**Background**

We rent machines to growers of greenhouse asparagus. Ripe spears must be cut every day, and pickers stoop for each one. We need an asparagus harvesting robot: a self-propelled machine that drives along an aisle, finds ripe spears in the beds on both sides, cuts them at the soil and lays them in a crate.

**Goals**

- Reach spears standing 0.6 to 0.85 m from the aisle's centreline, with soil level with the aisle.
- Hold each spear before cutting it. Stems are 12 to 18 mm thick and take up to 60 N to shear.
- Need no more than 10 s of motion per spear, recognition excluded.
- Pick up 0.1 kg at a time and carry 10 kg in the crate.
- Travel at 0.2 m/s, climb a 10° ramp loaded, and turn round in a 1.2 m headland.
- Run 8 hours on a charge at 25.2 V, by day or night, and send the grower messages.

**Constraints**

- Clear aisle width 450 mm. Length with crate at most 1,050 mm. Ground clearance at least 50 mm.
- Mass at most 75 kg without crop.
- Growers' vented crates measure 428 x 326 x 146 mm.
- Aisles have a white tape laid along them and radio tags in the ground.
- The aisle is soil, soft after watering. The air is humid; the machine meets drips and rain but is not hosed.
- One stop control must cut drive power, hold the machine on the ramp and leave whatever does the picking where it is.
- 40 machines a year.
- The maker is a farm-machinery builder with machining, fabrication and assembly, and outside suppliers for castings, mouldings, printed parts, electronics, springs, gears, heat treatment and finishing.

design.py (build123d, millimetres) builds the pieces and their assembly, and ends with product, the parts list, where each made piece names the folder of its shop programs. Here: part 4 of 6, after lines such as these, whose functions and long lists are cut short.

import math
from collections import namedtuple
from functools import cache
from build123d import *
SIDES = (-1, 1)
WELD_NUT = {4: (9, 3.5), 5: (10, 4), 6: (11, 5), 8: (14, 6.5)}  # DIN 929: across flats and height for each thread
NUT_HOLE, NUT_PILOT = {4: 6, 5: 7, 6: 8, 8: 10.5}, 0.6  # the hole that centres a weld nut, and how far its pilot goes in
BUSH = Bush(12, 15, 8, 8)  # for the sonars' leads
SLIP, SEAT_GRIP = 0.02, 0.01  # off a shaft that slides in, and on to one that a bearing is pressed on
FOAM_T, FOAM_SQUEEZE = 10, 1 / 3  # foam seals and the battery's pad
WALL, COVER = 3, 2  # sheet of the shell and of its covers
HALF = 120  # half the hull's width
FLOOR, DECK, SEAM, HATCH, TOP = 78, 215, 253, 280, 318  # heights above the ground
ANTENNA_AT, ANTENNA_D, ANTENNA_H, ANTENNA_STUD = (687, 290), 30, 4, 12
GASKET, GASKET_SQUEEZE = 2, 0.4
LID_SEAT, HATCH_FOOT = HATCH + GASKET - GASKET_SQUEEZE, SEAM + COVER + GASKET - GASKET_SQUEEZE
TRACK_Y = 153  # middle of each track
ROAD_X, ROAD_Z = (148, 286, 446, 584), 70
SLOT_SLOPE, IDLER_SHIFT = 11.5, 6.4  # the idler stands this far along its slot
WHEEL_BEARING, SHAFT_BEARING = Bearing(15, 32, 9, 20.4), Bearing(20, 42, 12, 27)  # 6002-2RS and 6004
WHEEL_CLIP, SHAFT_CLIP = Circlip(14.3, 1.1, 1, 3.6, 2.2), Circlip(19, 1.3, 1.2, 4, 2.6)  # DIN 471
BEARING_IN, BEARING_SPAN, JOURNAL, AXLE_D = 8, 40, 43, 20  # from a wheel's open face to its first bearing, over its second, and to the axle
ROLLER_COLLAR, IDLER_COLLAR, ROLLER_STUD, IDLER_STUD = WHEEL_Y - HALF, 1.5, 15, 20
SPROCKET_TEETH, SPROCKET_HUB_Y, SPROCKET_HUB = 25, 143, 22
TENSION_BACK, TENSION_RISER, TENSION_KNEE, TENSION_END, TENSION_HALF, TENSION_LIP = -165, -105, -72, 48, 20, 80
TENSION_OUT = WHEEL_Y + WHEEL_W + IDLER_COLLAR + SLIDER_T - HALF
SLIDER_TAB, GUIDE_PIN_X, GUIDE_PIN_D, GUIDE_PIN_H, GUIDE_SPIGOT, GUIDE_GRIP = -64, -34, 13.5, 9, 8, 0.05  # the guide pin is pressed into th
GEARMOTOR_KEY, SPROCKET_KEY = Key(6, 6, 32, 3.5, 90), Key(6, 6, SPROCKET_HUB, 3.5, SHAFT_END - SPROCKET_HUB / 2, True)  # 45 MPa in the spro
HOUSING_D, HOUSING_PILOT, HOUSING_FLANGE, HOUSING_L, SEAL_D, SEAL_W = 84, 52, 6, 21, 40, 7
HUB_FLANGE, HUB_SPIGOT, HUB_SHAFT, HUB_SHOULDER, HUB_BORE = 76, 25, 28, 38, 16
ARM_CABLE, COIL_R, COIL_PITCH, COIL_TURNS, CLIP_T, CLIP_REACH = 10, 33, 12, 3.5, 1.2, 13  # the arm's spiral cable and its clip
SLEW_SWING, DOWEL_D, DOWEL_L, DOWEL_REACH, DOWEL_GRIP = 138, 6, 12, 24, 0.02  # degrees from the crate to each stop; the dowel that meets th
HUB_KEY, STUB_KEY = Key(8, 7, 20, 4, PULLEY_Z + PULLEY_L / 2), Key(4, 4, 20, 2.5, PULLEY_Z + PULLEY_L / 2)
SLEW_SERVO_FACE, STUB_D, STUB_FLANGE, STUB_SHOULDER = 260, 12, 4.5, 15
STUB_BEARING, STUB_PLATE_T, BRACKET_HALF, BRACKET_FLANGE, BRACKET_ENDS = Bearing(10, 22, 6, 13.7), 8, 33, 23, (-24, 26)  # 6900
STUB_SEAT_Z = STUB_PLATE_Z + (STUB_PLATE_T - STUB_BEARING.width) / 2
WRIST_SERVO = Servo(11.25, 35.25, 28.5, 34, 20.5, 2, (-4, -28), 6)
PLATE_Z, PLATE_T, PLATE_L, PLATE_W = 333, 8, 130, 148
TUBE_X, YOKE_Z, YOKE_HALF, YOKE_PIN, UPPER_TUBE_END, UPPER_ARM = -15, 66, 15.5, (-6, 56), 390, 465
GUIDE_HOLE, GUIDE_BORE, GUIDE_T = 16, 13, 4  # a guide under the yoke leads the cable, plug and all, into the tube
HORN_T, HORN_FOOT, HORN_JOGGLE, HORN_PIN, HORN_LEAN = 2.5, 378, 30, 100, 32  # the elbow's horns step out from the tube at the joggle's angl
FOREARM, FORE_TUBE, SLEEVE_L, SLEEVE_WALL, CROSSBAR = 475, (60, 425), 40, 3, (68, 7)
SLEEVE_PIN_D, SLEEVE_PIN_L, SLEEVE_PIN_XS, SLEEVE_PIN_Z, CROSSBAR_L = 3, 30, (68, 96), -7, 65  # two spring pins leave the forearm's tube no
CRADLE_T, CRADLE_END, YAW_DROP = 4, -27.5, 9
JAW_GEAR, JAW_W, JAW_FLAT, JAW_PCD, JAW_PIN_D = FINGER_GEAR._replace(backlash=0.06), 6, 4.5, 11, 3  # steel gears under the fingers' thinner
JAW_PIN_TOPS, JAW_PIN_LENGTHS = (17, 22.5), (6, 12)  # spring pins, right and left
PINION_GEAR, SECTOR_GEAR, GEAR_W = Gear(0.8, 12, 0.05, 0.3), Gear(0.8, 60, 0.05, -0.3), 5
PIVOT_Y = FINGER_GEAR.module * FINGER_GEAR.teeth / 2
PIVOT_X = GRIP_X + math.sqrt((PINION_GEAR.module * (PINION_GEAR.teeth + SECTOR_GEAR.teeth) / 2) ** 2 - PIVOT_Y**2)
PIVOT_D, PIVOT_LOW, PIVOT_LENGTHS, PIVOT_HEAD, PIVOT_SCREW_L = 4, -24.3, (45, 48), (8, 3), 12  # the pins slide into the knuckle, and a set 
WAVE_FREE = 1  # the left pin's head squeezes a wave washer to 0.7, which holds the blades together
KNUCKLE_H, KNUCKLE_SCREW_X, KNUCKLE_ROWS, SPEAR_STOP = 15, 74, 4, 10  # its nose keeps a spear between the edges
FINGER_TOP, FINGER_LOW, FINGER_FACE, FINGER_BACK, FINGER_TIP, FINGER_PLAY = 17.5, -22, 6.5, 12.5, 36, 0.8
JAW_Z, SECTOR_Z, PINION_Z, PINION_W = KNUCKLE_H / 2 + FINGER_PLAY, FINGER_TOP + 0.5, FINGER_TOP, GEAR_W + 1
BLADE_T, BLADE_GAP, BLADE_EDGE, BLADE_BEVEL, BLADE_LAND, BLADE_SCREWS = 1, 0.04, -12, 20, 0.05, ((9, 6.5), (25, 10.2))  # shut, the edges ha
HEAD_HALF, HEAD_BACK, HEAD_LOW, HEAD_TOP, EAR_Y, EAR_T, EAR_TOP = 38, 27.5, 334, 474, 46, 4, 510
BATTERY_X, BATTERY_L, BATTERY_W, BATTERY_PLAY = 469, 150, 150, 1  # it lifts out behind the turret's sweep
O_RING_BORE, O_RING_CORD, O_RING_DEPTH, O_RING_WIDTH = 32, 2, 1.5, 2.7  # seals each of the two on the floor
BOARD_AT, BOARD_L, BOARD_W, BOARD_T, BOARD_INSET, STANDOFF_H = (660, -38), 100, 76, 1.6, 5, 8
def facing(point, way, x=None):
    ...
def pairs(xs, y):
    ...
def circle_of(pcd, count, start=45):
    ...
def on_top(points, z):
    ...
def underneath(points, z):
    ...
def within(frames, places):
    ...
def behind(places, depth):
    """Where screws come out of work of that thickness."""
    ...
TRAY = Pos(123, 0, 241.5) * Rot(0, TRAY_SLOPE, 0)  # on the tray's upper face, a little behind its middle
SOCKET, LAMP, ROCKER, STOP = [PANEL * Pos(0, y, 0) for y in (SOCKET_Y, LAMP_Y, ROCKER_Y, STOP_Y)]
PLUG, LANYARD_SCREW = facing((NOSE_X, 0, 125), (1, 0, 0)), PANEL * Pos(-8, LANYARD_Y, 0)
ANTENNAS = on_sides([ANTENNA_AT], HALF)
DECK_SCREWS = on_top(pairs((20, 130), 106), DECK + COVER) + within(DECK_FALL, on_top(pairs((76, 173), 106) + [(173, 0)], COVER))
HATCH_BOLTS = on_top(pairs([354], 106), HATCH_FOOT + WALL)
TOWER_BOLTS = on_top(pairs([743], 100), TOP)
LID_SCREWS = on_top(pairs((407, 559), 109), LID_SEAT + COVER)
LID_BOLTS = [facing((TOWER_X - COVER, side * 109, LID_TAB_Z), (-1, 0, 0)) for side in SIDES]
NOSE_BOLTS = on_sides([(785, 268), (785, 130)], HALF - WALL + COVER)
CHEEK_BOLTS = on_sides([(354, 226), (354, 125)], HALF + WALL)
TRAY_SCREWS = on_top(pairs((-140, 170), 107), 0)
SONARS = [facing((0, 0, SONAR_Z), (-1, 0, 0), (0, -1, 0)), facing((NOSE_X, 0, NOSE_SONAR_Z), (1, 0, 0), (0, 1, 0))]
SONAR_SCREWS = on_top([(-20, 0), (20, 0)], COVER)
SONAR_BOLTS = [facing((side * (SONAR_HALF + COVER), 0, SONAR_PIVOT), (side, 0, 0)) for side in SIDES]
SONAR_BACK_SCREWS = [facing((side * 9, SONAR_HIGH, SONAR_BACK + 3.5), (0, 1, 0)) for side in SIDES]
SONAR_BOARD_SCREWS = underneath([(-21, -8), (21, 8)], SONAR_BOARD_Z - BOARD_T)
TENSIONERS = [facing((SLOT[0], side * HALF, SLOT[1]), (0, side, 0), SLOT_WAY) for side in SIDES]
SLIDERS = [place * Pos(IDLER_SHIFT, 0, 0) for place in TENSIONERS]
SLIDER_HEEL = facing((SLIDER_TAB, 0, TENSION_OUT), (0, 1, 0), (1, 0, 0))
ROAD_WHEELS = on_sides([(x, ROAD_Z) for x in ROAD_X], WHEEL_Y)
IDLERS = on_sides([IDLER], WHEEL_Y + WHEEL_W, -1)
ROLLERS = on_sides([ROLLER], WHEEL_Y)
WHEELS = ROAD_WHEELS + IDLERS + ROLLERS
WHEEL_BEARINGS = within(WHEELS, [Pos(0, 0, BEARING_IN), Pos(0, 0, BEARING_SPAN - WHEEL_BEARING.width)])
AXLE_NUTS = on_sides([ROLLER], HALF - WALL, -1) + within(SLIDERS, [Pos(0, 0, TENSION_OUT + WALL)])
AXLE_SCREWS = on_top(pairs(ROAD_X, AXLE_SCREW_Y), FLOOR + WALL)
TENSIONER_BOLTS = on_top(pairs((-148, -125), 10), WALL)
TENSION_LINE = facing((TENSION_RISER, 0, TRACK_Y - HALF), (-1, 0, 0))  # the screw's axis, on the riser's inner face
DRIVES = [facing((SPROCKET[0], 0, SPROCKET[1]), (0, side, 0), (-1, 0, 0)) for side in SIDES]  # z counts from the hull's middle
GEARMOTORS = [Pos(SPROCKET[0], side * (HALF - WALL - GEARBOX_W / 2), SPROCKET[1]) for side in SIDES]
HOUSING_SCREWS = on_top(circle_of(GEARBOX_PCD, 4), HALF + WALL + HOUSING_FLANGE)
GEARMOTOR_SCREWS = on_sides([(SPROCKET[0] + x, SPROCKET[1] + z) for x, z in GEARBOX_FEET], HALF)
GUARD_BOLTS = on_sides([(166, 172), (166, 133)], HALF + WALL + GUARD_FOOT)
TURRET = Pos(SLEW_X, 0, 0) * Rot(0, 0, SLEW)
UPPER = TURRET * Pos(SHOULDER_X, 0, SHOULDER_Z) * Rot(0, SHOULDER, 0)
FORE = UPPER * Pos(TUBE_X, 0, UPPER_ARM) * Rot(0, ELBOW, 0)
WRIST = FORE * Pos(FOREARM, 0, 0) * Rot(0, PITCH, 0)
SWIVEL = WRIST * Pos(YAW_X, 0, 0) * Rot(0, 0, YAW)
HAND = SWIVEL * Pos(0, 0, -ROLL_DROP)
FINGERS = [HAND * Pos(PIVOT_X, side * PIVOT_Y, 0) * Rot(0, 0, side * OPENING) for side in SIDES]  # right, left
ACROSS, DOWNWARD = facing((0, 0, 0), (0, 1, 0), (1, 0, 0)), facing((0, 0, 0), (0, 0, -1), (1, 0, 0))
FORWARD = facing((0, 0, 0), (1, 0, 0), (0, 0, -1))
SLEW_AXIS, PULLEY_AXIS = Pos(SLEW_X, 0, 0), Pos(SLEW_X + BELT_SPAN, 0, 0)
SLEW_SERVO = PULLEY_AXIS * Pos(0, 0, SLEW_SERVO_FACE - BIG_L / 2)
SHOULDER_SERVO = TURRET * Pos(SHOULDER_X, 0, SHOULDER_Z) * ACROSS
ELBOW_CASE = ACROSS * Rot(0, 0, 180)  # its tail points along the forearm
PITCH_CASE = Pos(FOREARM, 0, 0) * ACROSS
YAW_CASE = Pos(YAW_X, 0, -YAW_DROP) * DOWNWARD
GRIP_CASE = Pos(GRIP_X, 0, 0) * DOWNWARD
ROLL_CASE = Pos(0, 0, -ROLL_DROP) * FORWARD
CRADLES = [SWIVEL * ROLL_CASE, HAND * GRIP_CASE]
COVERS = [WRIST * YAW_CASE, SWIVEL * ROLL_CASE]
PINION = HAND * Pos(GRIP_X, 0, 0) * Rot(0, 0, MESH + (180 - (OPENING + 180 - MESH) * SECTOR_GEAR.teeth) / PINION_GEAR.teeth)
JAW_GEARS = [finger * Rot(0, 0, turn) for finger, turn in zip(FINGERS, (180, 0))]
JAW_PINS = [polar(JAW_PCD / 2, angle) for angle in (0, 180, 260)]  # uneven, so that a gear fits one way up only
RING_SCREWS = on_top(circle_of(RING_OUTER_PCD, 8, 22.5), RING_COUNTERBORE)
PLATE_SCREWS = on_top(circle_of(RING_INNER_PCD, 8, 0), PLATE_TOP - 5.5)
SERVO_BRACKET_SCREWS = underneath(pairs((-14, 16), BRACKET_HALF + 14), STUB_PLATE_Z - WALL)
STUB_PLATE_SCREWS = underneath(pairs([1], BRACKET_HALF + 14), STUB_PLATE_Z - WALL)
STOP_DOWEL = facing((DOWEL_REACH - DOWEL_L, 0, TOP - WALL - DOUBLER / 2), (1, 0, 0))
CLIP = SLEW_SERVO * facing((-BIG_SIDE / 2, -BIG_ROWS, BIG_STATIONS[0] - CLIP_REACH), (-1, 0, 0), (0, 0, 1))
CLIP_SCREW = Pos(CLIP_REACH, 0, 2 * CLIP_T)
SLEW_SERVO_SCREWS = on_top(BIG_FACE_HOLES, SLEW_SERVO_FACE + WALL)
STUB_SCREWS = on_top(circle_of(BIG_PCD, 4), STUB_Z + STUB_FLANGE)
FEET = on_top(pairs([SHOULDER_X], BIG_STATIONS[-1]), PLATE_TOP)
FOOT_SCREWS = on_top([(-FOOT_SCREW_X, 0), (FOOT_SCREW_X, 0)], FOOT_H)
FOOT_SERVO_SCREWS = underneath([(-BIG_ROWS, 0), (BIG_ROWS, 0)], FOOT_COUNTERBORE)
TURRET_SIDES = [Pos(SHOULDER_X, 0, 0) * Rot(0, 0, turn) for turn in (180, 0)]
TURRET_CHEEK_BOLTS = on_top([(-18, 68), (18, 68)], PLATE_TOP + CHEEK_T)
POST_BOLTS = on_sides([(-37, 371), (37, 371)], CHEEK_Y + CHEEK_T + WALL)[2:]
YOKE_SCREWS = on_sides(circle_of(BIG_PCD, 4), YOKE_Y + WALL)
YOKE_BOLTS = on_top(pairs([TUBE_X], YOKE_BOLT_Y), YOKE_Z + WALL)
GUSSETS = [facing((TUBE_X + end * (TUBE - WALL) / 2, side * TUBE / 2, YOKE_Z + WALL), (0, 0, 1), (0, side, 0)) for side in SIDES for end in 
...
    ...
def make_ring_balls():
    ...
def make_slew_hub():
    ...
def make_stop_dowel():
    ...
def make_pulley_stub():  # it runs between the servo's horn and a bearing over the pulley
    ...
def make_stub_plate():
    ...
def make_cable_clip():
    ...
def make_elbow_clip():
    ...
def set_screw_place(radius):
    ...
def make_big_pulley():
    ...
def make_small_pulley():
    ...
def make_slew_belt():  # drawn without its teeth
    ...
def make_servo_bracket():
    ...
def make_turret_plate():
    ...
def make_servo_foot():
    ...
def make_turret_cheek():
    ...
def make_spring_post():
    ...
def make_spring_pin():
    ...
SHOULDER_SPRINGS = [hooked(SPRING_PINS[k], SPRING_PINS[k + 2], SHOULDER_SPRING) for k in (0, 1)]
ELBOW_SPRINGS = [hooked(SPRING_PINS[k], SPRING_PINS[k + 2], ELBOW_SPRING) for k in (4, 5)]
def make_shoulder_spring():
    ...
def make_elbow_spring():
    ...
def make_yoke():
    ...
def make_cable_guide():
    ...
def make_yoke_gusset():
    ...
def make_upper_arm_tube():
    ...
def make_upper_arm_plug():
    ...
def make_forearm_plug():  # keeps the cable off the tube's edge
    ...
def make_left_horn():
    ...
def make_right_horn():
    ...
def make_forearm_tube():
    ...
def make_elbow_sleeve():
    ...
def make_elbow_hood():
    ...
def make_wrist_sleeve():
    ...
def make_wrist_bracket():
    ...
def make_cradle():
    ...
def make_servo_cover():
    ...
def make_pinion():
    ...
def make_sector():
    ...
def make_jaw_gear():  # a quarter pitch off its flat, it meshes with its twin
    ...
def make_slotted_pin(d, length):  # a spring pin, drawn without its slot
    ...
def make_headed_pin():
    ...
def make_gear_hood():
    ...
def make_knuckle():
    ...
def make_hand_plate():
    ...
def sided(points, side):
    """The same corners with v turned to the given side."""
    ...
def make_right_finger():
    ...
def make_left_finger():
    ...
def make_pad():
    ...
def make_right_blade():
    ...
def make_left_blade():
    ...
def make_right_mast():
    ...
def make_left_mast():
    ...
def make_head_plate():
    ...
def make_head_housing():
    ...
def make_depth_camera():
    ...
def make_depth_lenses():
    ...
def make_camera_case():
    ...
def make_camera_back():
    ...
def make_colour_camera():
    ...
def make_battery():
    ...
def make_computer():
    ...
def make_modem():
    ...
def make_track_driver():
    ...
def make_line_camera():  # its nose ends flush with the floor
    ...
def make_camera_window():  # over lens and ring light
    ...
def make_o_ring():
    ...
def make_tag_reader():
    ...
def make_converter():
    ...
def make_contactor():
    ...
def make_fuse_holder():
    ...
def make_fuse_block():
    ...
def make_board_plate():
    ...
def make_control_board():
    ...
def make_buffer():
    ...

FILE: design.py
def make_standoff():
    with BuildPart() as standoff:
        with BuildSketch():
            RegularPolygon(2.75, 6, major_radius=False, rotation=30)
        extrude(amount=STANDOFF_H)
        turned([(0, 0), (1.2, 0), (1.2, -0.75), (1.5, -0.75), (1.5, -5.7), (1.2, -6), (0, -6)])
        drill([Pos(0, 0, STANDOFF_H)], 3, 6)
    return standoff.part


def make_stop_body():
    with BuildPart() as body:
        turned([(0, -13), (11, -13), (11, 0), (14.75, 0), (14.75, 11, 1.2), (9.2, 11), (9.2, 5), (0, 5)])
    return body.part


def make_stop_head():
    with BuildPart() as head:
        turned([(0, 10), (9.1, 10), (9.1, 19), (20, 19, 1.5), (20, 31, 7), (0, 31)])
    return head.part


def make_stop_nut():
    with BuildPart() as nut:
        turned([(11, -COVER), (14.5, -COVER), (14.5, -COVER - 6), (11, -COVER - 6)])
    return nut.part


def make_stop_contacts():
    with BuildPart() as contacts:
        along_z(rectangle(*both(14.75), *both(14.75), 2), -19, -13)
        block(both(19), both(10), (-47, -19))
    return contacts.part

def make_rocker_switch():
    with BuildPart() as switch:
        along_z(rectangle(*both(15.5), *both(12.5), 1), 0, 2.2)
        block(both(14.1), both(10.85), (-17, 0))
        along_y(outline([(-14.1, -COVER), (14.1, -COVER), (14.8, -3.4), (14.1, -11), (-14.1, -11), (-14.8, -3.4)]), -5, 5)  # snap wedges
        along_y(outline([(-12, 2), (12, 2), (11.5, 6.5), (0, 3.2), (-12, 2.8)]), -10, 10)  # the rocker
        with Locations(*[(x, y, -21.5) for x, y in pairs((0, 10), 5.5)]):
            Box(0.8, 6.3, 9)
    return switch.part


def make_lamp_bezel():
    with BuildPart() as bezel:
        turned([(0, -18), (4, -18), (4, 0), (5, 0), (5, 1), (4.5, 1.5), (3, 1.5), (3, -2), (0, -2)])
    return bezel.part


def make_lamp_lens():
    with BuildPart() as lens:
        turned([(0, -2), (3, -2), (3, 2.7, 1), (0, 2.7)])
    return lens.part


def make_socket():
    with BuildPart() as socket:  # GX20: its flange lies behind the panel
        turned([(0, -10.5), (10, -10.5), (10, -4.5), (12, -4.5), (12, -COVER), (10, -COVER), (10, 11), (8.5, 11), (8.5, -1), (0, -1)])
        boss(on_top(circle_of(11, 3), -1), 2.5, 10)
    return socket.part


def make_socket_nut():
    with BuildPart() as nut:
        hexagon(23, 0, 2)
        drill([Pos()], 20, -2)
    return nut.part


def make_socket_cap():
    with BuildPart() as cap:
        turned([(10, 4), (12, 4), (12, 13, 1), (3, 13), (3, 15), (0, 15), (0, 11), (10, 11)])
    return cap.part


def make_hole_plug():
    with BuildPart() as plug:
        turned([(0, 0), (11.2, 0), (11.2, -9.5), (12, -9.5), (12.9, -3.8), (12.45, -0.4), (12.45, 0), (15, 0), (15, 1.5, 1), (0, 1.5)])
        with Locations((0, 0, -5.5)):
            with PolarLocations(12.5, 6):
                Box(6, 2.3, 9, mode=Mode.SUBTRACT)  # between its fingers
    return plug.part


def make_cable_bush(size, panel):
    r, head, bore, end = size.hole / 2 - 0.05, size.head / 2, size.bore / 2, -size.length
    with BuildPart() as bush:
        turned([(bore, 1.5, 1), (head, 1.5, 0.5), (head, 0), (r, 0), (r, -panel - 0.05), (r + 0.45, -panel - 0.2), (r - 0.4, end), (r - 1.1, end), (r - 1.1, -1), (bore, -1)])
        with Locations((0, 0, end - 1)):
            with PolarLocations(r, 4):
                Box(4, 1.5, 2 * size.length - 1, mode=Mode.SUBTRACT)  # between its fingers
    return bush.part


# ---------------------------------------------------------------- standard parts
PITCHES = {2: 0.4, 2.5: 0.45, 3: 0.5, 4: 0.7, 5: 0.8, 6: 1, 8: 1.25, 10: 1.5}
SCREW_HEADS = {  # diameter and height of the head for each thread; across flats for a hexagon
    "ISO4762": {2: (3.8, 2), 2.5: (4.5, 2.5), 3: (5.5, 3), 4: (7, 4), 5: (8.5, 5), 6: (10, 6)},
    "ISO7380": {2.5: (4.7, 1.4), 3: (5.7, 1.65), 4: (7.6, 2.2), 6: (10.5, 3.3)},
    "ISO7045": {2: (4, 1.6), 2.5: (5, 2.1), 3: (5.6, 2.4), 4: (8, 3.1)},
    "TAPPING": {2.2: (4.2, 1.8), 2.9: (5.5, 2.4)},
    "ISO4017": {8: (13, 5.3)},
    "DIN6921": {5: (8, 5.4), 6: (10, 6.6)},
}
BOLT_FLANGES = {5: 11.8, 6: 14.2}


def sizes_of(standard):
    kind, size = standard.split()
    return (kind, *[float(number) for number in size.lstrip("M").split("x")])


@cache
def make_screw(standard):
    kind, d, length = sizes_of(standard)
    across, high = SCREW_HEADS[kind][d]
    with BuildPart() as screw:
        turned([(0, -length), (0.38 * d, -length), (d / 2, 0.12 * d - length), (d / 2, 0), (0, 0)])
        if kind in ("ISO4017", "DIN6921"):
            hexagon(across, 0, high)
        else:
            turned([(0, 0), (across / 2, 0), (across / 2, high, 0.1 * d if kind == "ISO4762" else 0.75 * high), (0, high)])
            hexagon(0.6 * d, high / 2, high, Mode.SUBTRACT)
        if kind == "DIN6921":
            turned([(0, 0), (BOLT_FLANGES[d] / 2, 0), (BOLT_FLANGES[d] / 2, 1), (across / 2, 1.8), (0, 1.8)])
    return screw.part


@cache
def make_nut(d, across, high):
    with BuildPart() as nut:
        hexagon(across, 0, high)
        drill([Pos()], d, -high)
    return nut.part


@cache
def make_flange_nut():  # DIN 6923 M10
    with BuildPart() as nut:
        hexagon(15, 0, 10)
        turned([(0, 0), (10.9, 0), (10.9, 1.5), (7.5, 2.9), (0, 2.9)])
        drill([Pos()], 10, -10)
    return nut.part


@cache
def make_weld_nut(d):
    across, high = WELD_NUT[d]
    with BuildPart() as nut:
        with BuildSketch():
            RegularPolygon(across / 2, 6, major_radius=False, rotation=30)
        extrude(amount=high)
        boss([Pos()], NUT_HOLE[d] - 0.06, -NUT_PILOT)
        drill([Pos(0, 0, high)], d, high + NUT_PILOT)
    return nut.part


@cache
def make_ring(bore, outside, a, b):
    """A washer, insert, bearing ring, dowel or stud."""
    with BuildPart() as ring:
        turned([(bore / 2, a), (outside / 2, a), (outside / 2, b), (bore / 2, b)])
    return ring.part


def make_bearing_inner(bearing):
    return make_ring(bearing.bore, bearing.land, 0, bearing.width)


def make_bearing_outer(bearing):
    return make_ring(bearing.land + 0.1, bearing.outside, 0, bearing.width)


@cache
def make_circlip(clip):
    r = clip.groove / 2
    with BuildPart() as ring:
        with BuildSketch():
            with Locations((0, 0.2 * clip.width)):
                Circle(r + 0.8 * clip.width)
            with Locations((0, -r - clip.lug / 2 + 0.9)):
                RectangleRounded(10, clip.lug, 1)
            Circle(r, mode=Mode.SUBTRACT)
            Rectangle(3.4, 2 * r, align=(Align.CENTER, Align.MAX), mode=Mode.SUBTRACT)
        extrude(amount=clip.thick)
    return ring.part


@cache
def make_key(key):
    with BuildPart() as bar:
        with BuildSketch():
            (Rectangle if key.square else SlotOverall)(key.length, key.width)
        extrude(amount=key.high)
        chamfer(bar.faces().sort_by(Axis.Z)[0].edges() + bar.faces().sort_by(Axis.Z)[-1].edges(), 0.2 if key.width < 5 else 0.3)
    return bar.part


# name: standard, the body that it moves with, its places. Every metal thread without a self-locking nut goes in with medium thread locker.
SCREWS = {
    "Axle screw": ("ISO7380 M6x16", "hull", AXLE_SCREWS),
    "Board plate screw": ("ISO7380 M4x8", "hull", [place for name in SHELF_UNITS for place in UNIT_SCREWS[name]]),
    "Board screw": ("ISO7380 M3x6", "hull", within(BOARD, on_top(BOARD_HOLES, BOARD_T))),
    "Deck screw": ("ISO7045 M4x10", "hull", DECK_SCREWS),
    "Cheek bolt": ("DIN6921 M6x12", "hull", CHEEK_BOLTS),
    "Housing screw": ("ISO4762 M6x25", "hull", within(DRIVES, HOUSING_SCREWS)),
    "Gearmotor screw": ("ISO7380 M6x16", "hull", GEARMOTOR_SCREWS),
    "Sprocket screw": ("ISO7380 M6x16", None, within(DRIVES, [Pos(0, 0, SPROCKET_HUB_Y + SPROCKET_HUB + 1.5)])),
    "Tensioner bolt": ("DIN6921 M6x12", "hull", within(TENSIONERS, TENSIONER_BOLTS)),
    "Tension screw": ("ISO4017 M8x90", "hull", within(TENSIONERS, [TENSION_LINE * Pos(0, 0, 90 + TENSION_RISER - SLIDER_TAB - IDLER_SHIFT)])),
    "Guard bolt": ("DIN6921 M5x16", "hull", GUARD_BOLTS),
    "Hatch bolt": ("DIN6921 M5x16", "hull", HATCH_BOLTS),
    "Tower bolt": ("DIN6921 M5x10", "hull", TOWER_BOLTS),
    "Strap screw": ("ISO7380 M4x10", "hull", STRAP_SCREWS),
    "Lid screw": ("DIN6921 M5x12", "hull", LID_SCREWS),
    "Lid bolt": ("DIN6921 M5x10", "hull", LID_BOLTS),
    "Nose bolt": ("DIN6921 M5x10", "hull", NOSE_BOLTS),
    "Lanyard screw": ("ISO7045 M3x6", "hull", [LANYARD_SCREW]),
    "Tray screw": ("ISO7380 M4x10", "hull", within(TRAY, TRAY_SCREWS)),
    "Sonar bracket screw": ("ISO7380 M4x10", "hull", within(SONARS, SONAR_SCREWS)),
    "Sonar screw": ("TAPPING 2.2x6.5", "hull", within(SONARS, SONAR_BOARD_SCREWS)),
    "Sonar back screw": ("TAPPING 2.9x9.5", "hull", within(SONARS, SONAR_BACK_SCREWS)),
    "Sonar bolt": ("DIN6921 M5x10", "hull", within(SONARS, SONAR_BOLTS)),
    "Mast bolt": ("DIN6921 M5x10", "hull", MAST_BOLTS),
    "Head bolt": ("DIN6921 M5x10", "hull", within(HEADS, HEAD_BOLTS)),
    "Camera case bolt": ("DIN6921 M5x12", "hull", within(HEADS, EYE_BOLTS)),
    "Depth camera bolt": ("DIN6921 M5x10", "hull", within(HEADS, DEPTH_BOLTS)),
    "Colour camera screw": ("TAPPING 2.2x6.5", "hull", within(HEADS, EYE_SCREWS)),
    "Camera back screw": ("TAPPING 2.2x6.5", "hull", within(HEADS, EYE_BACK_SCREWS)),
    "Ring screw": ("ISO4762 M5x16", "hull", within(SLEW_AXIS, RING_SCREWS)),
    "Servo bracket screw": ("ISO4762 M5x16", "hull", within(PULLEY_AXIS, SERVO_BRACKET_SCREWS)),
    "Stub plate screw": ("ISO4762 M4x10", "hull", within(PULLEY_AXIS, STUB_PLATE_SCREWS)),
    "Clip screw": ("ISO7380 M3x6", "hull", [CLIP * CLIP_SCREW]),
    "Slew servo screw": ("ISO4762 M3x8", "hull", within(PULLEY_AXIS, SLEW_SERVO_SCREWS)),
    "Stub screw": ("ISO7380 M3x8", "slew pulley", within(PULLEY_AXIS, STUB_SCREWS)),
    "Turret plate screw": ("ISO4762 M5x12", "turret", within(TURRET, PLATE_SCREWS)),
    "Foot screw": ("ISO4762 M4x14", "turret", within(TURRET, within(FEET, FOOT_SCREWS))),
    "Shoulder servo screw": ("ISO4762 M3x6", "turret", within(TURRET, within(FEET, FOOT_SERVO_SCREWS))),
    "Turret cheek bolt": ("DIN6921 M5x12", "turret", within(TURRET, within(TURRET_SIDES, TURRET_CHEEK_BOLTS))),
    "Post bolt": ("DIN6921 M5x8", "turret", within(TURRET, within(TURRET_SIDES, POST_BOLTS))),
    "Post pin screw": ("ISO7380 M4x12", "turret", within(TURRET, behind(POST_PINS, WALL))),
    "Yoke screw": ("ISO7380 M3x6", "upper arm", within(UPPER, YOKE_SCREWS)),
    "Yoke pin screw": ("ISO7380 M4x12", "upper arm", within(UPPER, behind(YOKE_PINS, WALL))),
    "Yoke bolt": ("DIN6921 M5x16", "upper arm", within(UPPER, YOKE_BOLTS)),
    "Plug screw": ("TAPPING 2.2x9.5", "upper arm", within(UPPER, PLUG_SCREWS)),
    "Elbow clip screw": ("TAPPING 2.9x9.5", "upper arm", [UPPER * ELBOW_CLIP_SCREW]),
    "Horn screw": ("ISO7045 M2.5x6", "upper arm", within(UPPER, HORN_SCREWS)),
    "Sleeve bolt": ("ISO7380 M3x35", "forearm", [FORE * SLEEVE_BOLT]),
    "Elbow servo screw": ("ISO7045 M2.5x6", "forearm", within(FORE * ELBOW_CASE, ELBOW_SERVO_SCREWS)),
    "Hood screw": ("ISO7045 M2.5x5", "forearm", within(FORE * ELBOW_CASE, HOOD_SCREWS)),
    "Pitch servo screw": ("ISO7045 M2.5x6", "forearm", within(FORE * PITCH_CASE, PITCH_SERVO_SCREWS)),
    "Tongue screw": ("ISO7045 M2.5x5", "forearm", within(FORE * PITCH_CASE, TONGUE_SCREWS)),
    "Wrist bracket screw": ("ISO7045 M2x6", "wrist", within(WRIST, BRACKET_SCREWS)),
    "Yaw servo screw": ("ISO7045 M2.5x6", "wrist", within(WRIST * YAW_CASE, YAW_SERVO_SCREWS)),
    "Yaw cover screw": ("ISO7045 M2.5x5", "wrist", within(COVERS[0], COVER_SCREWS)),
    "Yaw horn screw": ("ISO4762 M2x5", "swivel", within(CRADLES[0], CRADLE_SCREWS)),
    "Roll servo screw": ("ISO7045 M2.5x5", "swivel", within(CRADLES[0], CRADLE_FACE_SCREWS + COVER_SCREWS)),
    "Roll horn screw": ("ISO4762 M2x5", "hand", within(CRADLES[1], CRADLE_SCREWS)),
    "Grip servo screw": ("ISO7045 M2.5x5", "hand", within(CRADLES[1], CRADLE_FACE_SCREWS[:2])),
    "Gear hood screw": ("ISO7045 M2.5x8", "hand", within(HAND, GEAR_HOOD_SCREWS)),
    "Hand plate screw": ("ISO7045 M2.5x4", "hand", within(HAND, HAND_PLATE_SCREWS)),
    "Pinion screw": ("ISO7045 M2.5x8", "pinion", [PINION * Pos(0, 0, PINION_Z + PINION_W)]),
    "Right blade screw": ("TAPPING 2.2x6.5", "right finger", within(BLADES[0], underneath(sided(BLADE_SCREWS, -1), -BLADE_T))),
    "Left blade screw": ("TAPPING 2.2x6.5", "left finger", within(BLADES[1], underneath(BLADE_SCREWS, -BLADE_T))),
}
TRACKS = [Pos(0, side * TRACK_Y, 0) for side in SIDES]
WRIST_SERVOS = [FORE * PITCH_CASE, WRIST * YAW_CASE, SWIVEL * ROLL_CASE, HAND * GRIP_CASE]
WRIST_OUTPUTS = [WRIST * ACROSS, SWIVEL * Pos(0, 0, -YAW_DROP) * DOWNWARD, HAND * FORWARD]
INSERTS = within(within(SONARS, SONAR_BOLTS), [Pos(0, 0, -COVER)])
SET_SCREW_L = 8
BUFFER_NUTS = behind(BUFFERS, WALL) + SHELF_STUDS


def seated(key, shaft):
    """The place of a key in a shaft of that diameter."""
    return facing((shaft / 2 - key.depth, 0, key.z), (1, 0, 0), (0, 0, 1))


def weld_nuts(d):
    return [place * make_weld_nut(d) for _, places in WELD_NUTS[d] for place in places]


def screws(name):
    standard, _, places = SCREWS[name]
    return [place * make_screw(standard) for place in places]


if __name__ == "__main__":
    wheel, cap, tensioner, gusset, slider = make_wheel(), make_hub_cap(), make_tensioner(), make_tensioner_gusset(), make_slider()
    assembly = Compound(children=[
        Pos() * make_tub(),  # Tub-1
        Pos() * make_tub_seams(),  # Tub sealant-1
        Pos() * make_bulkhead(),  # Bulkhead-1
        Pos(BATTERY_X, 0, FLOOR + WALL) * make_battery_tray(),  # Battery tray-1
        Pos() * make_battery(),  # Battery-1
        Pos() * make_battery_strap(),  # Battery strap-1
        Pos() * make_battery_pad(),  # Battery pad-1
        Pos() * make_deck_frame(),  # Deck frame-1
        Pos() * make_deck_gasket(),  # Deck gasket-1
        Pos() * make_rear_deck(),  # Rear deck-1
        Pos() * make_tower(),  # Tower-1
        Pos() * make_tower_seams(),  # Tower sealant-1
        *[Pos(0, side * (HALF - WALL - FOAM_T / 2), 0) * make_ledge_seal() for side in SIDES],  # Ledge seal
        *[place * make_antenna() for place in ANTENNAS],  # Antenna
        *[place * make_nut(ANTENNA_STUD, 18, 6) for place in behind(ANTENNAS, WALL)],  # Antenna nut
        Pos() * make_hatch_plate(),  # Hatch plate-1
        Pos() * make_hatch_gasket(),  # Hatch gasket-1
        *[place * Pos(0, 0, SEAM + COVER - HATCH_FOOT - WALL) * make_ring(6.4, 12, 0, GASKET - GASKET_SQUEEZE) for place in HATCH_BOLTS],  # Hatch washer
        SLEW_AXIS * make_doubler(),  # Doubler-1
        Pos() * make_lid(),  # Lid-1
        Pos() * make_lid_seams(),  # Lid sealant-1
        Pos() * make_lid_gasket(),  # Lid gasket-1
        *[place * Pos(0, 0, HATCH - LID_SEAT - COVER) * make_ring(6.4, 12, 0, LID_SEAT - HATCH) for place in LID_SCREWS],  # Lid washer
        Pos() * make_lid_seal(),  # Lid seal-1
        Pos() * make_nose(),  # Nose-1
        Pos() * make_nose_seams(),  # Nose sealant-1
        Pos() * make_nose_seal(),  # Nose seal-1
        Pos() * make_right_cheek(),  # Right cheek-1
        Pos() * make_left_cheek(),  # Left cheek-1
        TRAY * make_tray(),  # Tray-1
        TRAY * make_crate(),  # Crate-1
        *[place * make_sonar_bracket() for place in SONARS],  # Sonar bracket
        *[place * make_sonar_case() for place in SONARS],  # Sonar case
        *[place * make_sonar_back() for place in SONARS],  # Sonar back
        *[place * make_sonar() for place in SONARS],  # Sonar
        *[place * make_ring(5, 6, -8, 0) for place in INSERTS],  # Insert
        PLUG * make_hole_plug(),  # Hole plug-1
        SONARS[0] * make_cable_bush(BUSH, WALL),  # Cable bush-1
        SONARS[1] * make_cable_bush(BUSH, COVER),  # Cover bush-1
        *[place * make_harness_grommet() for place in GROMMETS],  # Harness grommet
        *[nut for nut in weld_nuts(4)],  # M4 weld nut
        *[nut for nut in weld_nuts(5)],  # M5 weld nut
        *[nut for nut in weld_nuts(6)],  # M6 weld nut
        *[nut for nut in weld_nuts(8)],  # M8 weld nut
        *[facing((x, 0, ROAD_Z), (0, 1, 0), (0, 0, 1)) * make_cross_axle() for x in ROAD_X],  # Cross axle
        *[place * wheel for place in ROAD_WHEELS + IDLERS],  # Wheel
        *[place * make_pressing_roller() for place in ROLLERS],  # Pressing roller
        *[place * make_bearing_inner(WHEEL_BEARING) for place in WHEEL_BEARINGS],  # Wheel bearing inner ring
        *[place * make_bearing_outer(WHEEL_BEARING) for place in WHEEL_BEARINGS],  # Wheel bearing outer ring
        *[place * Pos(0, 0, BEARING_SPAN + 0.05) * make_circlip(WHEEL_CLIP) for place in WHEELS],  # Wheel circlip
        *[place * make_wheel_seal() for place in WHEELS],  # Wheel seal
        *[place * cap for place in WHEELS],  # Hub cap
        *[place * make_roller_axle() for place in ROLLERS],  # Roller axle
        *[place * make_idler_axle() for place in IDLERS],  # Idler axle
        *[place * make_flange_nut() for place in AXLE_NUTS],  # Axle nut
        *[place * tensioner for place in TENSIONERS],  # Tensioner
        *[place * Pos(0, side * (TENSION_HALF + WALL / 2), 0) * gusset for place in TENSIONERS for side in SIDES],  # Tensioner gusset
        *[place * TENSION_LINE * Pos(0, 0, WALL) * make_nut(8, 13, 6.8) for place in TENSIONERS],  # Lock nut
        *[place * SLIDER_HEEL * slider for place in SLIDERS],  # Slider
        *[place * Pos(GUIDE_PIN_X, 0, TENSION_OUT) * make_guide_pin() for place in SLIDERS],  # Guide pin
        *[place * make_gearmotor() for place in GEARMOTORS],  # Gearmotor
        *[place * make_gearmotor_sleeve() for place in GEARMOTORS],  # Gearmotor sleeve
        *[place * make_drive_shaft() for place in DRIVES],  # Drive shaft
        *[place * seated(GEARMOTOR_KEY, SHAFT_BEARING.bore) * make_key(GEARMOTOR_KEY) for place in DRIVES],  # Gearmotor key
        *[place * seated(SPROCKET_KEY, SHAFT_BEARING.bore) * make_key(SPROCKET_KEY) for place in DRIVES],  # Sprocket key
        *[place * Pos(0, 0, HALF) * make_bearing_inner(SHAFT_BEARING) for place in DRIVES],  # Shaft bearing inner ring
        *[place * Pos(0, 0, HALF) * make_bearing_outer(SHAFT_BEARING) for place in DRIVES],  # Shaft bearing outer ring
        *[place * Pos(0, 0, HALF - SHAFT_CLIP.thick - 0.05) * make_circlip(SHAFT_CLIP) for place in DRIVES],  # Shaft circlip
        *[place * make_bearing_housing() for place in DRIVES],  # Bearing housing
        *[place * Pos(0, 0, HALF + HOUSING_L) * DOWNWARD * make_shaft_seal() for place in DRIVES],  # Shaft seal
        *[place * Pos(0, 0, TRACK_Y) * make_sprocket() for place in DRIVES],  # Sprocket
        *[place * Pos(0, 0, SPROCKET_HUB_Y + SPROCKET_HUB) * make_ring(6.4, 25, 0, 1.5) for place in DRIVES],  # Sprocket washer
        *[place * make_track() for place in TRACKS],  # Track
        Pos() * make_right_guard(),  # Right guard-1
        Pos() * make_left_guard(),  # Left guard-1
        UNITS["Computer"].place * make_computer(),  # Computer-1
        UNITS["Modem"].place * make_modem(),  # Modem-1
        UNITS["Track driver"].place * make_track_driver(),  # Track driver-1
        UNITS["Line camera"].place * make_line_camera(),  # Line camera-1
        UNITS["Line camera"].place * make_camera_window(),  # Line camera window-1
        UNITS["Tag reader"].place * make_tag_reader(),  # Tag reader-1
        *[UNITS[name].place * Pos(0, 0, O_RING_DEPTH / 2) * make_o_ring() for name in SEALED_UNITS],  # O-ring
        UNITS["Converter"].place * make_converter(),  # Converter-1
        UNITS["Contactor"].place * make_contactor(),  # Contactor-1
        UNITS["Fuse holder"].place * make_fuse_holder(),  # Fuse holder-1
        UNITS["Fuse block"].place * make_fuse_block(),  # Fuse block-1
        *[place * Pos(0, 0, -COVER - WALL) * make_ring(0, 4, 0, 12) for place in FLOOR_NUTS],  # Floor stud
        *[place * make_nut(4, 7, 5) for place in FLOOR_NUTS],  # Unit nut
        *[place * make_buffer() for place in BUFFERS],  # Buffer
        *[place * make_nut(4, 7, 3.2) for place in BUFFER_NUTS],  # Buffer nut
        Pos() * make_board_plate(),  # Board plate-1
        *[place * make_standoff() for place in STANDOFFS],  # Standoff
        BOARD * make_control_board(),  # Control board-1
        STOP * make_stop_body(),  # Stop button body-1
        STOP * make_stop_head(),  # Stop button head-1
        STOP * make_stop_nut(),  # Stop button nut-1
        STOP * make_stop_contacts(),  # Stop button contacts-1
        ROCKER * make_rocker_switch(),  # Rocker switch-1
        LAMP * make_lamp_bezel(),  # Pilot lamp bezel-1
        LAMP * make_lamp_lens(),  # Pilot lamp lens-1
        LAMP * Pos(0, 0, -COVER) * DOWNWARD * make_nut(8, 13, 4),  # Pilot lamp nut-1
        SOCKET * make_socket(),  # Charging socket-1
        SOCKET * make_socket_nut(),  # Charging socket nut-1
        SOCKET * make_socket_cap(),  # Socket cap-1
        LANYARD_SCREW * Pos(0, 0, -COVER) * DOWNWARD * make_nut(3, 5.5, 2.4),  # Lanyard nut-1
        Pos() * make_right_mast(),  # Right mast-1
        Pos() * make_left_mast(),  # Left mast-1
        *[place * make_head_plate() for place in HEADS],  # Head plate
        *[place * make_head_housing() for place in HEADS],  # Head housing
        *[place * make_depth_camera() for place in within(HEADS, DEPTH_CAMERAS)],  # Depth camera
        *[place * make_depth_lenses() for place in within(HEADS, DEPTH_CAMERAS)],  # Depth camera lenses
        *[place * make_camera_case() for place in HEADS],  # Camera case
        *[place * make_camera_back() for place in HEADS],  # Camera back
        *[place * Pos(0, 0, -EAR_T - COVER) * DOWNWARD * make_nut(5, 8, 4.7) for place in within(HEADS, EYE_BOLTS)],  # Camera case nut
        *[place * make_colour_camera() for place in HEADS],  # Colour camera
        *[place * LIGHT * make_lamp_bezel() for place in HEADS],  # Work light bezel
        *[place * LIGHT * make_lamp_lens() for place in HEADS],  # Work light lens
        *[place * LIGHT * Pos(0, 0, -COVER) * DOWNWARD * make_nut(8, 13, 4) for place in HEADS],  # Work light nut
        SLEW_AXIS * make_slew_cup(),  # Slew cup-1
        SLEW_AXIS * make_outer_ring(),  # Slewing ring outer-1
        SLEW_AXIS * make_ring_balls(),  # Slewing ring balls-1
        TURRET * make_inner_ring(),  # Slewing ring inner-1
        TURRET * make_slew_hub(),  # Slew hub-1

        TURRET * STOP_DOWEL * make_stop_dowel(),  # Stop dowel-1
        TURRET * Pos(0, 0, PLATE_Z) * make_ring(ARM_CABLE, HUB_BORE + 1, -14, -4),  # Hub seal-1
        TURRET * seated(HUB_KEY, HUB_SHAFT) * make_key(HUB_KEY),  # Hub key-1
        TURRET * make_big_pulley(),  # Big pulley-1
        TURRET * set_screw_place(HUB_SHAFT / 2 + SET_SCREW_L) * make_ring(0, 4, -SET_SCREW_L, 0),  # Set screw-1
        SLEW_AXIS * make_slew_belt(),  # Slew belt-1
        PULLEY_AXIS * make_servo_bracket(),  # Servo bracket-1
        PULLEY_AXIS * make_pulley_stub(),  # Pulley stub-1
        PULLEY_AXIS * seated(STUB_KEY, STUB_D) * make_key(STUB_KEY),  # Stub key-1
        PULLEY_AXIS * make_small_pulley(),  # Small pulley-1
        PULLEY_AXIS * set_screw_place(STUB_D / 2 + SET_SCREW_L) * make_ring(0, 4, -SET_SCREW_L, 0),  # Set screw-2
        PULLEY_AXIS * Pos(0, 0, STUB_SEAT_Z) * make_bearing_inner(STUB_BEARING),  # Stub bearing inner ring-1
        PULLEY_AXIS * Pos(0, 0, STUB_SEAT_Z) * make_bearing_outer(STUB_BEARING),  # Stub bearing outer ring-1
        PULLEY_AXIS * make_stub_plate(),  # Stub plate-1
        CLIP * make_cable_clip(),  # Cable clip-1
        *[place * make_big_servo() for place in (SLEW_SERVO, SHOULDER_SERVO)],  # Big servo
        *[place * make_big_servo_cap() for place in (SLEW_SERVO, SHOULDER_SERVO)],  # Big servo cap
        *[place * make_big_output() for place in (SLEW_SERVO, UPPER * ACROSS)],  # Big servo output
        TURRET * make_turret_plate(),  # Turret plate-1
        *[TURRET * place * make_servo_foot() for place in FEET],  # Servo foot
        *[TURRET * place * make_turret_cheek() for place in TURRET_SIDES],  # Turret cheek
        *[TURRET * place * make_spring_post() for place in TURRET_SIDES],  # Spring post
        *[place * make_spring_pin() for place in SPRING_PINS],  # Spring pin
        *[place * make_shoulder_spring() for place, _ in SHOULDER_SPRINGS],  # Shoulder spring
        *[place * make_elbow_spring() for place, _ in ELBOW_SPRINGS],  # Elbow spring
        UPPER * make_yoke(),  # Yoke-1
        *[UPPER * place * make_yoke_gusset() for place in GUSSETS],  # Yoke gusset
        UPPER * make_cable_guide(),  # Cable guide-1
        *[UPPER * place * make_nut(5, 8, 6.2) for place in behind(YOKE_BOLTS, WALL + GUIDE_T)],  # Yoke nut
        UPPER * make_upper_arm_tube(),  # Upper arm tube-1
        UPPER * make_upper_arm_plug(),  # Upper arm plug-1
        UPPER * ELBOW_CLIP * make_elbow_clip(),  # Elbow clip-1
        UPPER * make_right_horn(),  # Right horn-1
        UPPER * make_left_horn(),  # Left horn-1
        *[UPPER * place * Pos(0, 0, -HORN_T) * make_ring(0, 4, 0, 12) for place in HORN_PINS],  # Horn stud
        UPPER * Pos(TUBE_X, 0, UPPER_ARM) * ACROSS * make_elbow_output(),  # Elbow servo output-1
        FORE * ELBOW_CASE * make_elbow_servo(),  # Elbow servo-1
        FORE * make_elbow_sleeve(),  # Elbow sleeve-1
        FORE * make_elbow_hood(),  # Elbow hood-1
        FORE * Pos(CROSSBAR[0], CROSSBAR_L / 2, CROSSBAR[1]) * ACROSS * make_ring(0, 4, -CROSSBAR_L, 0),  # Crossbar-1
        FORE * make_forearm_tube(),  # Forearm tube-1
        FORE * facing((FORE_TUBE[0], 0, 0), (-1, 0, 0), (0, 1, 0)) * make_forearm_plug(),  # Forearm plug-1
        *[FORE * place * Pos(0, 0, SLEEVE_PIN_L / 2 - SLEEVE_HALF) * make_slotted_pin(SLEEVE_PIN_D, SLEEVE_PIN_L) for place in SLEEVE_PINS],  # Sleeve pin
        FORE * make_wrist_sleeve(),  # Wrist sleeve-1
        FORE * behind([SLEEVE_BOLT], 2 * SLEEVE_HALF - 1)[0] * make_nut(3, 5.5, 4),  # Sleeve nut-1
        *[place * make_wrist_servo() for place in WRIST_SERVOS],  # Wrist servo
        *[place * make_wrist_output() for place in WRIST_OUTPUTS],  # Wrist servo output
        WRIST * make_wrist_bracket(),  # Wrist bracket-1
        *[place * make_cradle() for place in CRADLES],  # Cradle
        *[place * make_servo_cover() for place in COVERS],  # Servo cover
        PINION * make_grip_output(),  # Grip servo output-1
        PINION * make_pinion(),  # Pinion-1
        HAND * make_gear_hood(),  # Gear hood-1
        HAND * make_knuckle(),  # Knuckle-1
        *[HAND * Pos(0, y, 0) * make_hand_plate() for y in (-WRIST_SERVO.width - BLADE_T, 0)],  # Hand plate
        HAND * PIVOTS[0] * make_ring(0, PIVOT_D - SLIP, 0, PIVOT_LENGTHS[0]),  # Finger pin-1
        HAND * PIVOTS[1] * make_headed_pin(),  # Headed pin-1
        *[HAND * place * make_ring(0, 3, -PIVOT_SCREW_L, 0) for place in PIVOT_SCREWS],  # Pivot screw
        HAND * Pos(PIVOT_X, -PIVOT_Y, KNUCKLE_H / 2) * make_ring(4.3, 9, 0, FINGER_PLAY),  # Thrust washer-1
        HAND * Pos(PIVOT_X, PIVOT_Y, SECTOR_Z + GEAR_W) * make_ring(4.3, PIVOT_HEAD[0], 0, WAVE_FREE),  # Wave washer-1
        FINGERS[0] * make_right_finger(),  # Right finger-1
        FINGERS[1] * make_left_finger(),  # Left finger-1
        FINGERS[1] * make_sector(),  # Sector-1
        *[place * make_jaw_gear() for place in JAW_GEARS],  # Jaw gear
        *[place * make_slotted_pin(JAW_PIN_D, JAW_PIN_LENGTHS[0]) for place in within(JAW_GEARS[0], on_top(JAW_PINS, JAW_PIN_TOPS[0]))],  # Jaw pin
        *[place * make_slotted_pin(JAW_PIN_D, JAW_PIN_LENGTHS[1]) for place in within(JAW_GEARS[1], on_top(JAW_PINS, JAW_PIN_TOPS[1]))],  # Sector pin
        *[place * seat * make_pad() for place, seat in zip(FINGERS, PAD_SEATS)],  # Pad
        BLADES[0] * make_right_blade(),  # Right blade-1
        BLADES[1] * make_left_blade(),  # Left blade-1
        *[screw for screw in screws("Axle screw")],  # Axle screw
        *[screw for screw in screws("Board plate screw")],  # Board plate screw
        *[screw for screw in screws("Board screw")],  # Board screw
        *[screw for screw in screws("Deck screw")],  # Deck screw
        *[screw for screw in screws("Cheek bolt")],  # Cheek bolt
        *[screw for screw in screws("Housing screw")],  # Housing screw
        *[screw for screw in screws("Gearmotor screw")],  # Gearmotor screw
        *[screw for screw in screws("Sprocket screw")],  # Sprocket screw
        *[screw for screw in screws("Tensioner bolt")],  # Tensioner bolt
        *[screw for screw in screws("Tension screw")],  # Tension screw
        *[screw for screw in screws("Guard bolt")],  # Guard bolt
        *[screw for screw in screws("Hatch bolt")],  # Hatch bolt
        *[screw for screw in screws("Tower bolt")],  # Tower bolt
        *[screw for screw in screws("Strap screw")],  # Strap screw
        *[screw for screw in screws("Lid screw")],  # Lid screw
        *[screw for screw in screws("Lid bolt")],  # Lid bolt
        *[screw for screw in screws("Nose bolt")],  # Nose bolt
        *[screw for screw in screws("Lanyard screw")],  # Lanyard screw
        *[screw for screw in screws("Tray screw")],  # Tray screw
        *[screw for screw in screws("Sonar bracket screw")],  # Sonar bracket screw
        *[screw for screw in screws("Sonar screw")],  # Sonar screw
        *[screw for screw in screws("Sonar back screw")],  # Sonar back screw
        *[screw for screw in screws("Sonar bolt")],  # Sonar bolt
        *[screw for screw in screws("Mast bolt")],  # Mast bolt
        *[screw for screw in screws("Head bolt")],  # Head bolt
        *[screw for screw in screws("Camera case bolt")],  # Camera case bolt
        *[screw for screw in screws("Depth camera bolt")],  # Depth camera bolt
        *[screw for screw in screws("Colour camera screw")],  # Colour camera screw
        *[screw for screw in screws("Camera back screw")],  # Camera back screw
        *[screw for screw in screws("Ring screw")],  # Ring screw
        *[screw for screw in screws("Servo bracket screw")],  # Servo bracket screw
        *[screw for screw in screws("Stub plate screw")],  # Stub plate screw
        *[screw for screw in screws("Slew servo screw")],  # Slew servo screw
        *[screw for screw in screws("Clip screw")],  # Clip screw
        *[screw for screw in screws("Stub screw")],  # Stub screw
        *[screw for screw in screws("Turret plate screw")],  # Turret plate screw
        *[screw for screw in screws("Foot screw")],  # Foot screw
        *[screw for screw in screws("Shoulder servo screw")],  # Shoulder servo screw
        *[screw for screw in screws("Turret cheek bolt")],  # Turret cheek bolt
        *[screw for screw in screws("Post bolt")],  # Post bolt
        *[screw for screw in screws("Post pin screw")],  # Post pin screw
        *[screw for screw in screws("Yoke screw")],  # Yoke screw
        *[screw for screw in screws("Yoke pin screw")],  # Yoke pin screw
        *[screw for screw in screws("Yoke bolt")],  # Yoke bolt
        *[screw for screw in screws("Plug screw")],  # Plug screw
        *[screw for screw in screws("Elbow clip screw")],  # Elbow clip screw
        *[screw for screw in screws("Horn screw")],  # Horn screw
        *[screw for screw in screws("Sleeve bolt")],  # Sleeve bolt
        *[screw for screw in screws("Elbow servo screw")],  # Elbow servo screw
        *[screw for screw in screws("Hood screw")],  # Hood screw
        *[screw for screw in screws("Pitch servo screw")],  # Pitch servo screw
        *[screw for screw in screws("Tongue screw")],  # Tongue screw
        *[screw for screw in screws("Wrist bracket screw")],  # Wrist bracket screw
        *[screw for screw in screws("Yaw servo screw")],  # Yaw servo screw
        *[screw for screw in screws("Yaw cover screw")],  # Yaw cover screw
        *[screw for screw in screws("Yaw horn screw")],  # Yaw horn screw
        *[screw for screw in screws("Roll servo screw")],  # Roll servo screw
        *[screw for screw in screws("Roll horn screw")],  # Roll horn screw
        *[screw for screw in screws("Grip servo screw")],  # Grip servo screw
        *[screw for screw in screws("Gear hood screw")],  # Gear hood screw
        *[screw for screw in screws("Hand plate screw")],  # Hand plate screw
        *[screw for screw in screws("Pinion screw")],  # Pinion screw
        *[screw for screw in screws("Right blade screw")],  # Right blade screw
        *[screw for screw in screws("Left blade screw")],  # Left blade screw
    ])

    # ------------------------------------------------------------ product
    STEEL, SHEET_ALLOY, BAR_ALLOY, NYLON = "mild steel S235", "aluminium 5052-H32", "aluminium 6061-T6", "PA12"
    WHITE, WHITE_PRINT, CREAM, BLACK = "#f1f2f4 paint", "#f1f2f4 plastic", "#efebdf plastic", "#17181b plastic"

    def xyz(place, *offset):
        return [round(v, 3) for v in (place * Pos(*offset)).position]

    def way(place, *axis):
        return [round(v, 5) for v in (place * Pos(*(axis or (0, 0, 1)))).position - place.position]

    def copies(name, *numbers):
        return [f"{name}-{k}" for k in numbers]

    def tapped(places, d, depth):
        return [{"male": False, "d": d, "pitch": PITCHES[d], "from": xyz(place, 0, 0, 0), "to": xyz(place, 0, 0, -depth)} for place in places]

    def thread(male, d, pitch, a, b):
        return [{"male": male, "d": d, "pitch": pitch, "from": [0, 0, a], "to": [0, 0, b]}]

    def bought(name, material, finish, grams, threads=None):
        return {"bought": name, "material": material, "finish": finish, "grams": grams, **({"threads": threads} if threads else {})}

    def screw_entry(standard, body):
        kind, d, length = sizes_of(standard)
        if kind == "DIN6921":
            return bought(f"hex flange bolt M{d:g} x {length:g}, class 8.8, zinc plated, DIN 6921", "steel, class 8.8", "zinc steel", round(0.0062 * d * d * (length + 17), 1), thread(True, d, PITCHES[d], 0, -length))
        return {"bought": standard, "finish": "blackened steel" if d < 3 and body != "hull" else "zinc steel"}

    made = {
        (STEEL, WHITE): ["Tub", "Bulkhead", "Battery tray", "Battery strap", "Deck frame", "Rear deck", "Tower", "Hatch plate", "Doubler", "Lid", "Nose", "Right cheek", "Left cheek", "Tray", "Sonar bracket", "Tensioner",
                         "Tensioner gusset", "Slider", "Guide pin", "Right mast", "Left mast", "Head plate", "Head housing", "Servo bracket", "Turret cheek", "Spring post"],
        (SHEET_ALLOY, WHITE): ["Yoke", "Yoke gusset", "Right horn", "Left horn", "Wrist bracket"],
        (SHEET_ALLOY, "aluminium"): ["Board plate"],
        (BAR_ALLOY, WHITE): ["Slew cup", "Turret plate", "Servo foot", "Spring pin", "Elbow sleeve"],
        (BAR_ALLOY, "aluminium"): ["Bearing housing", "Slew hub", "Stub plate", "Knuckle"],
        ("aluminium 6063-T6", WHITE): ["Upper arm tube", "Forearm tube"],
        ("stainless steel 303", "stainless steel"): ["Cross axle", "Roller axle", "Idler axle", "Drive shaft", "Pulley stub"],
        ("stainless steel 304", "stainless steel"): ["Hand plate", "Shoulder spring", "Elbow spring"],
        ("stainless steel 420", "stainless steel"): ["Right blade", "Left blade", "Sector", "Jaw gear"],
        ("acetal (POM)", BLACK): ["Wheel", "Pressing roller"],
        (NYLON, WHITE_PRINT): ["Sonar case", "Sonar back", "Cable guide", "Upper arm plug", "Forearm plug", "Elbow hood", "Wrist sleeve", "Cradle", "Servo cover"],
        (NYLON, CREAM): ["Right guard", "Left guard", "Camera case", "Camera back"],
        (NYLON, BLACK): ["Gear hood"],
        (NYLON, "#d5d4f2 plastic"): ["Right finger", "Left finger"],
        ("foam", "black foam"): ["Pad", "Battery pad", "Lid seal"],
        ("rubber EPDM", "black rubber"): ["Lid gasket", "Harness grommet"],
        ("FR4", "green"): ["Control board"],
    }
    GEARMOTOR = "hypoid gear motor 24 V 150 W, 60:1, hollow shaft 20, with encoder and spring brake"
    RING = "ball slewing ring 50 x 110 x 10, sealed"
    SEALED_BEARING = "ball bearing 6002-2RS, 15 x 32 x 9, greased for life, with two rubber seals"
    BIG = "bus servo 42 x 42 x 84, 24 V 20 W, 304:1, absolute encoder, with idler disc"
    MIDDLE = "bus servo 54 x 32 x 36, 12 V, 350:1, absolute encoder, with idler disc"
    SMALL = "bus servo 46.5 x 28.5 x 34, 12 V, 353:1, absolute encoder, with idler disc"
    DEPTH = "depth camera 104 x 31 x 18, USB, 5 V 2 W"
    LINE_CAMERA = "line camera with ring light behind a flush window, sealed IP67, USB, 5 V 1.5 W"
    E_STOP = "low emergency stop button 22 mm, 40 mm mushroom, 2 NC"
    GREEN_LAMP, WORK_LIGHT = "panel indicator lamp 8 mm, LED, 24 V DC, green", "LED spot lamp 8 mm, 24 V 1 W, white"
    GX20 = "round panel socket GX20, 3 pins, 10 A"
    pieces = {name: {"folder": name.lower().replace(" ", "_"), "material": material, "finish": finish} for (material, finish), names in made.items() for name in names}
    pieces |= {name: screw_entry(standard, body) for name, (standard, body, _) in SCREWS.items()}
    for name, collar, stud in (("Roller axle", ROLLER_COLLAR, ROLLER_STUD), ("Idler axle", IDLER_COLLAR, IDLER_STUD)):
        pieces[name]["threads"] = thread(True, 10, PITCHES[10], -collar - 2.3, -collar - stud)
    pieces |= {
        "Battery": bought("lithium battery pack 25.2 V 40 Ah, with protection board and thermistor", "ABS", "dark grey plastic", 8500),
        "Crate": bought("vented harvest crate 428 x 326 x 146", "PP", "#43a8f2 plastic", 780),
        "Sonar": bought("ultrasonic range module, 5 V 0.1 W", "FR4", "dark grey plastic", 9),
        "Insert": {"bought": "INSERT M5x8"},
        "Hole plug": bought("hole plug 25 mm, flat head 30, panel 0.8 to 3.2", "pa66", BLACK, 2),
        "Cable bush": bought("snap bush for a 12 mm hole, bore 8, 3 mm panel", "pa66", BLACK, 0.4),
        "Cover bush": bought("snap bush for a 12 mm hole, bore 8, 2 mm panel", "pa66", BLACK, 0.4),
        "Cable clip": bought("P-clip for a 10 mm cable, 10 wide, M3", "pa66", BLACK, 1),
        "Elbow clip": bought("P-clip for an 8 mm cable, 8 wide, M3", "pa66", BLACK, 0.6),
        "Antenna": bought("low puck antenna for mobile radio, 30 mm, M12 stud, sealed, with coaxial lead", "ABS", BLACK, 14, thread(True, ANTENNA_STUD, 1.75, 0, -12)),
        "Antenna nut": {"bought": "ISO4035 M12"},
        "Lanyard nut": {"bought": "ISO4032 M3"},
        "Deck gasket": bought("self-adhesive EPDM sealing strip 20 x 2", "rubber", "black rubber", 45),
        "Hatch gasket": bought("self-adhesive EPDM sealing strip 20 x 2", "rubber", "black rubber", 10),
        "Hatch washer": {"bought": "ISO7089 M6"},
        "Ledge seal": bought("self-adhesive closed-cell EPDM foam strip 10 x 10", "foam", "black foam", 5),
        "Nose seal": bought("self-adhesive closed-cell EPDM foam strip 3 x 3", "foam", "black foam", 1),
        **{f"{name} sealant": bought("white polyurethane seam sealant", "rubber", WHITE, grams) for name, grams in (("Tub", 1), ("Tower", 1), ("Lid", 0.3), ("Nose", 1))},
        "Lid washer": {"bought": "ISO7089 M6"},
        **{f"M{d} weld nut": bought(f"hexagon weld nut DIN 929 M{d}, unplated", STEEL, WHITE, grams, thread(False, d, PITCHES[d], -NUT_PILOT, WELD_NUT[d][1])) for d, grams in zip(WELD_NUT, (1.3, 1.7, 2.5, 5.3))},
        "Wheel bearing inner ring": bought(SEALED_BEARING, "bearing steel", "steel", 10),
        "Wheel bearing outer ring": bought(SEALED_BEARING, "bearing steel", "steel", 20),
        "Wheel seal": bought("rotary shaft seal 20 x 35 x 7, type AS, nbr", "rubber", "black rubber", 10),
        "Shaft bearing inner ring": {"bought": "BEARING 6004"},
        "Shaft bearing outer ring": {"bought": "BEARING 6004"},
        "Stub bearing inner ring": {"bought": "BEARING 6900"},
        "Stub bearing outer ring": {"bought": "BEARING 6900"},
        "Stop dowel": {"bought": f"ISO2338 {DOWEL_D}x{DOWEL_L}"},
        "Wheel circlip": bought("shaft circlip DIN 471 15 x 1, groove 14.3 x 1.1", "spring steel", "blackened steel", 0.7) | {"flexible": True},
        "Shaft circlip": bought("shaft circlip DIN 471 20 x 1.2, groove 19 x 1.3", "spring steel", "blackened steel", 1.3) | {"flexible": True},
        "Hub cap": bought("snap-in hub cap 48 x 8", "HDPE", "#0b0b0d plastic", 4),
        "Axle nut": bought("serrated flange nut M10, class 8, zinc plated, DIN 6923", "steel, class 8", "zinc steel", 13, thread(False, 10, 1.5, 0, 10)),
        "Lock nut": {"bought": "ISO4032 M8"},
        "Gearmotor": bought(GEARMOTOR, "aluminium", "dark grey paint", 3280, tapped(gearbox_holes(), 6, 16)),
        "Gearmotor sleeve": bought(GEARMOTOR, "steel", "steel", 220),
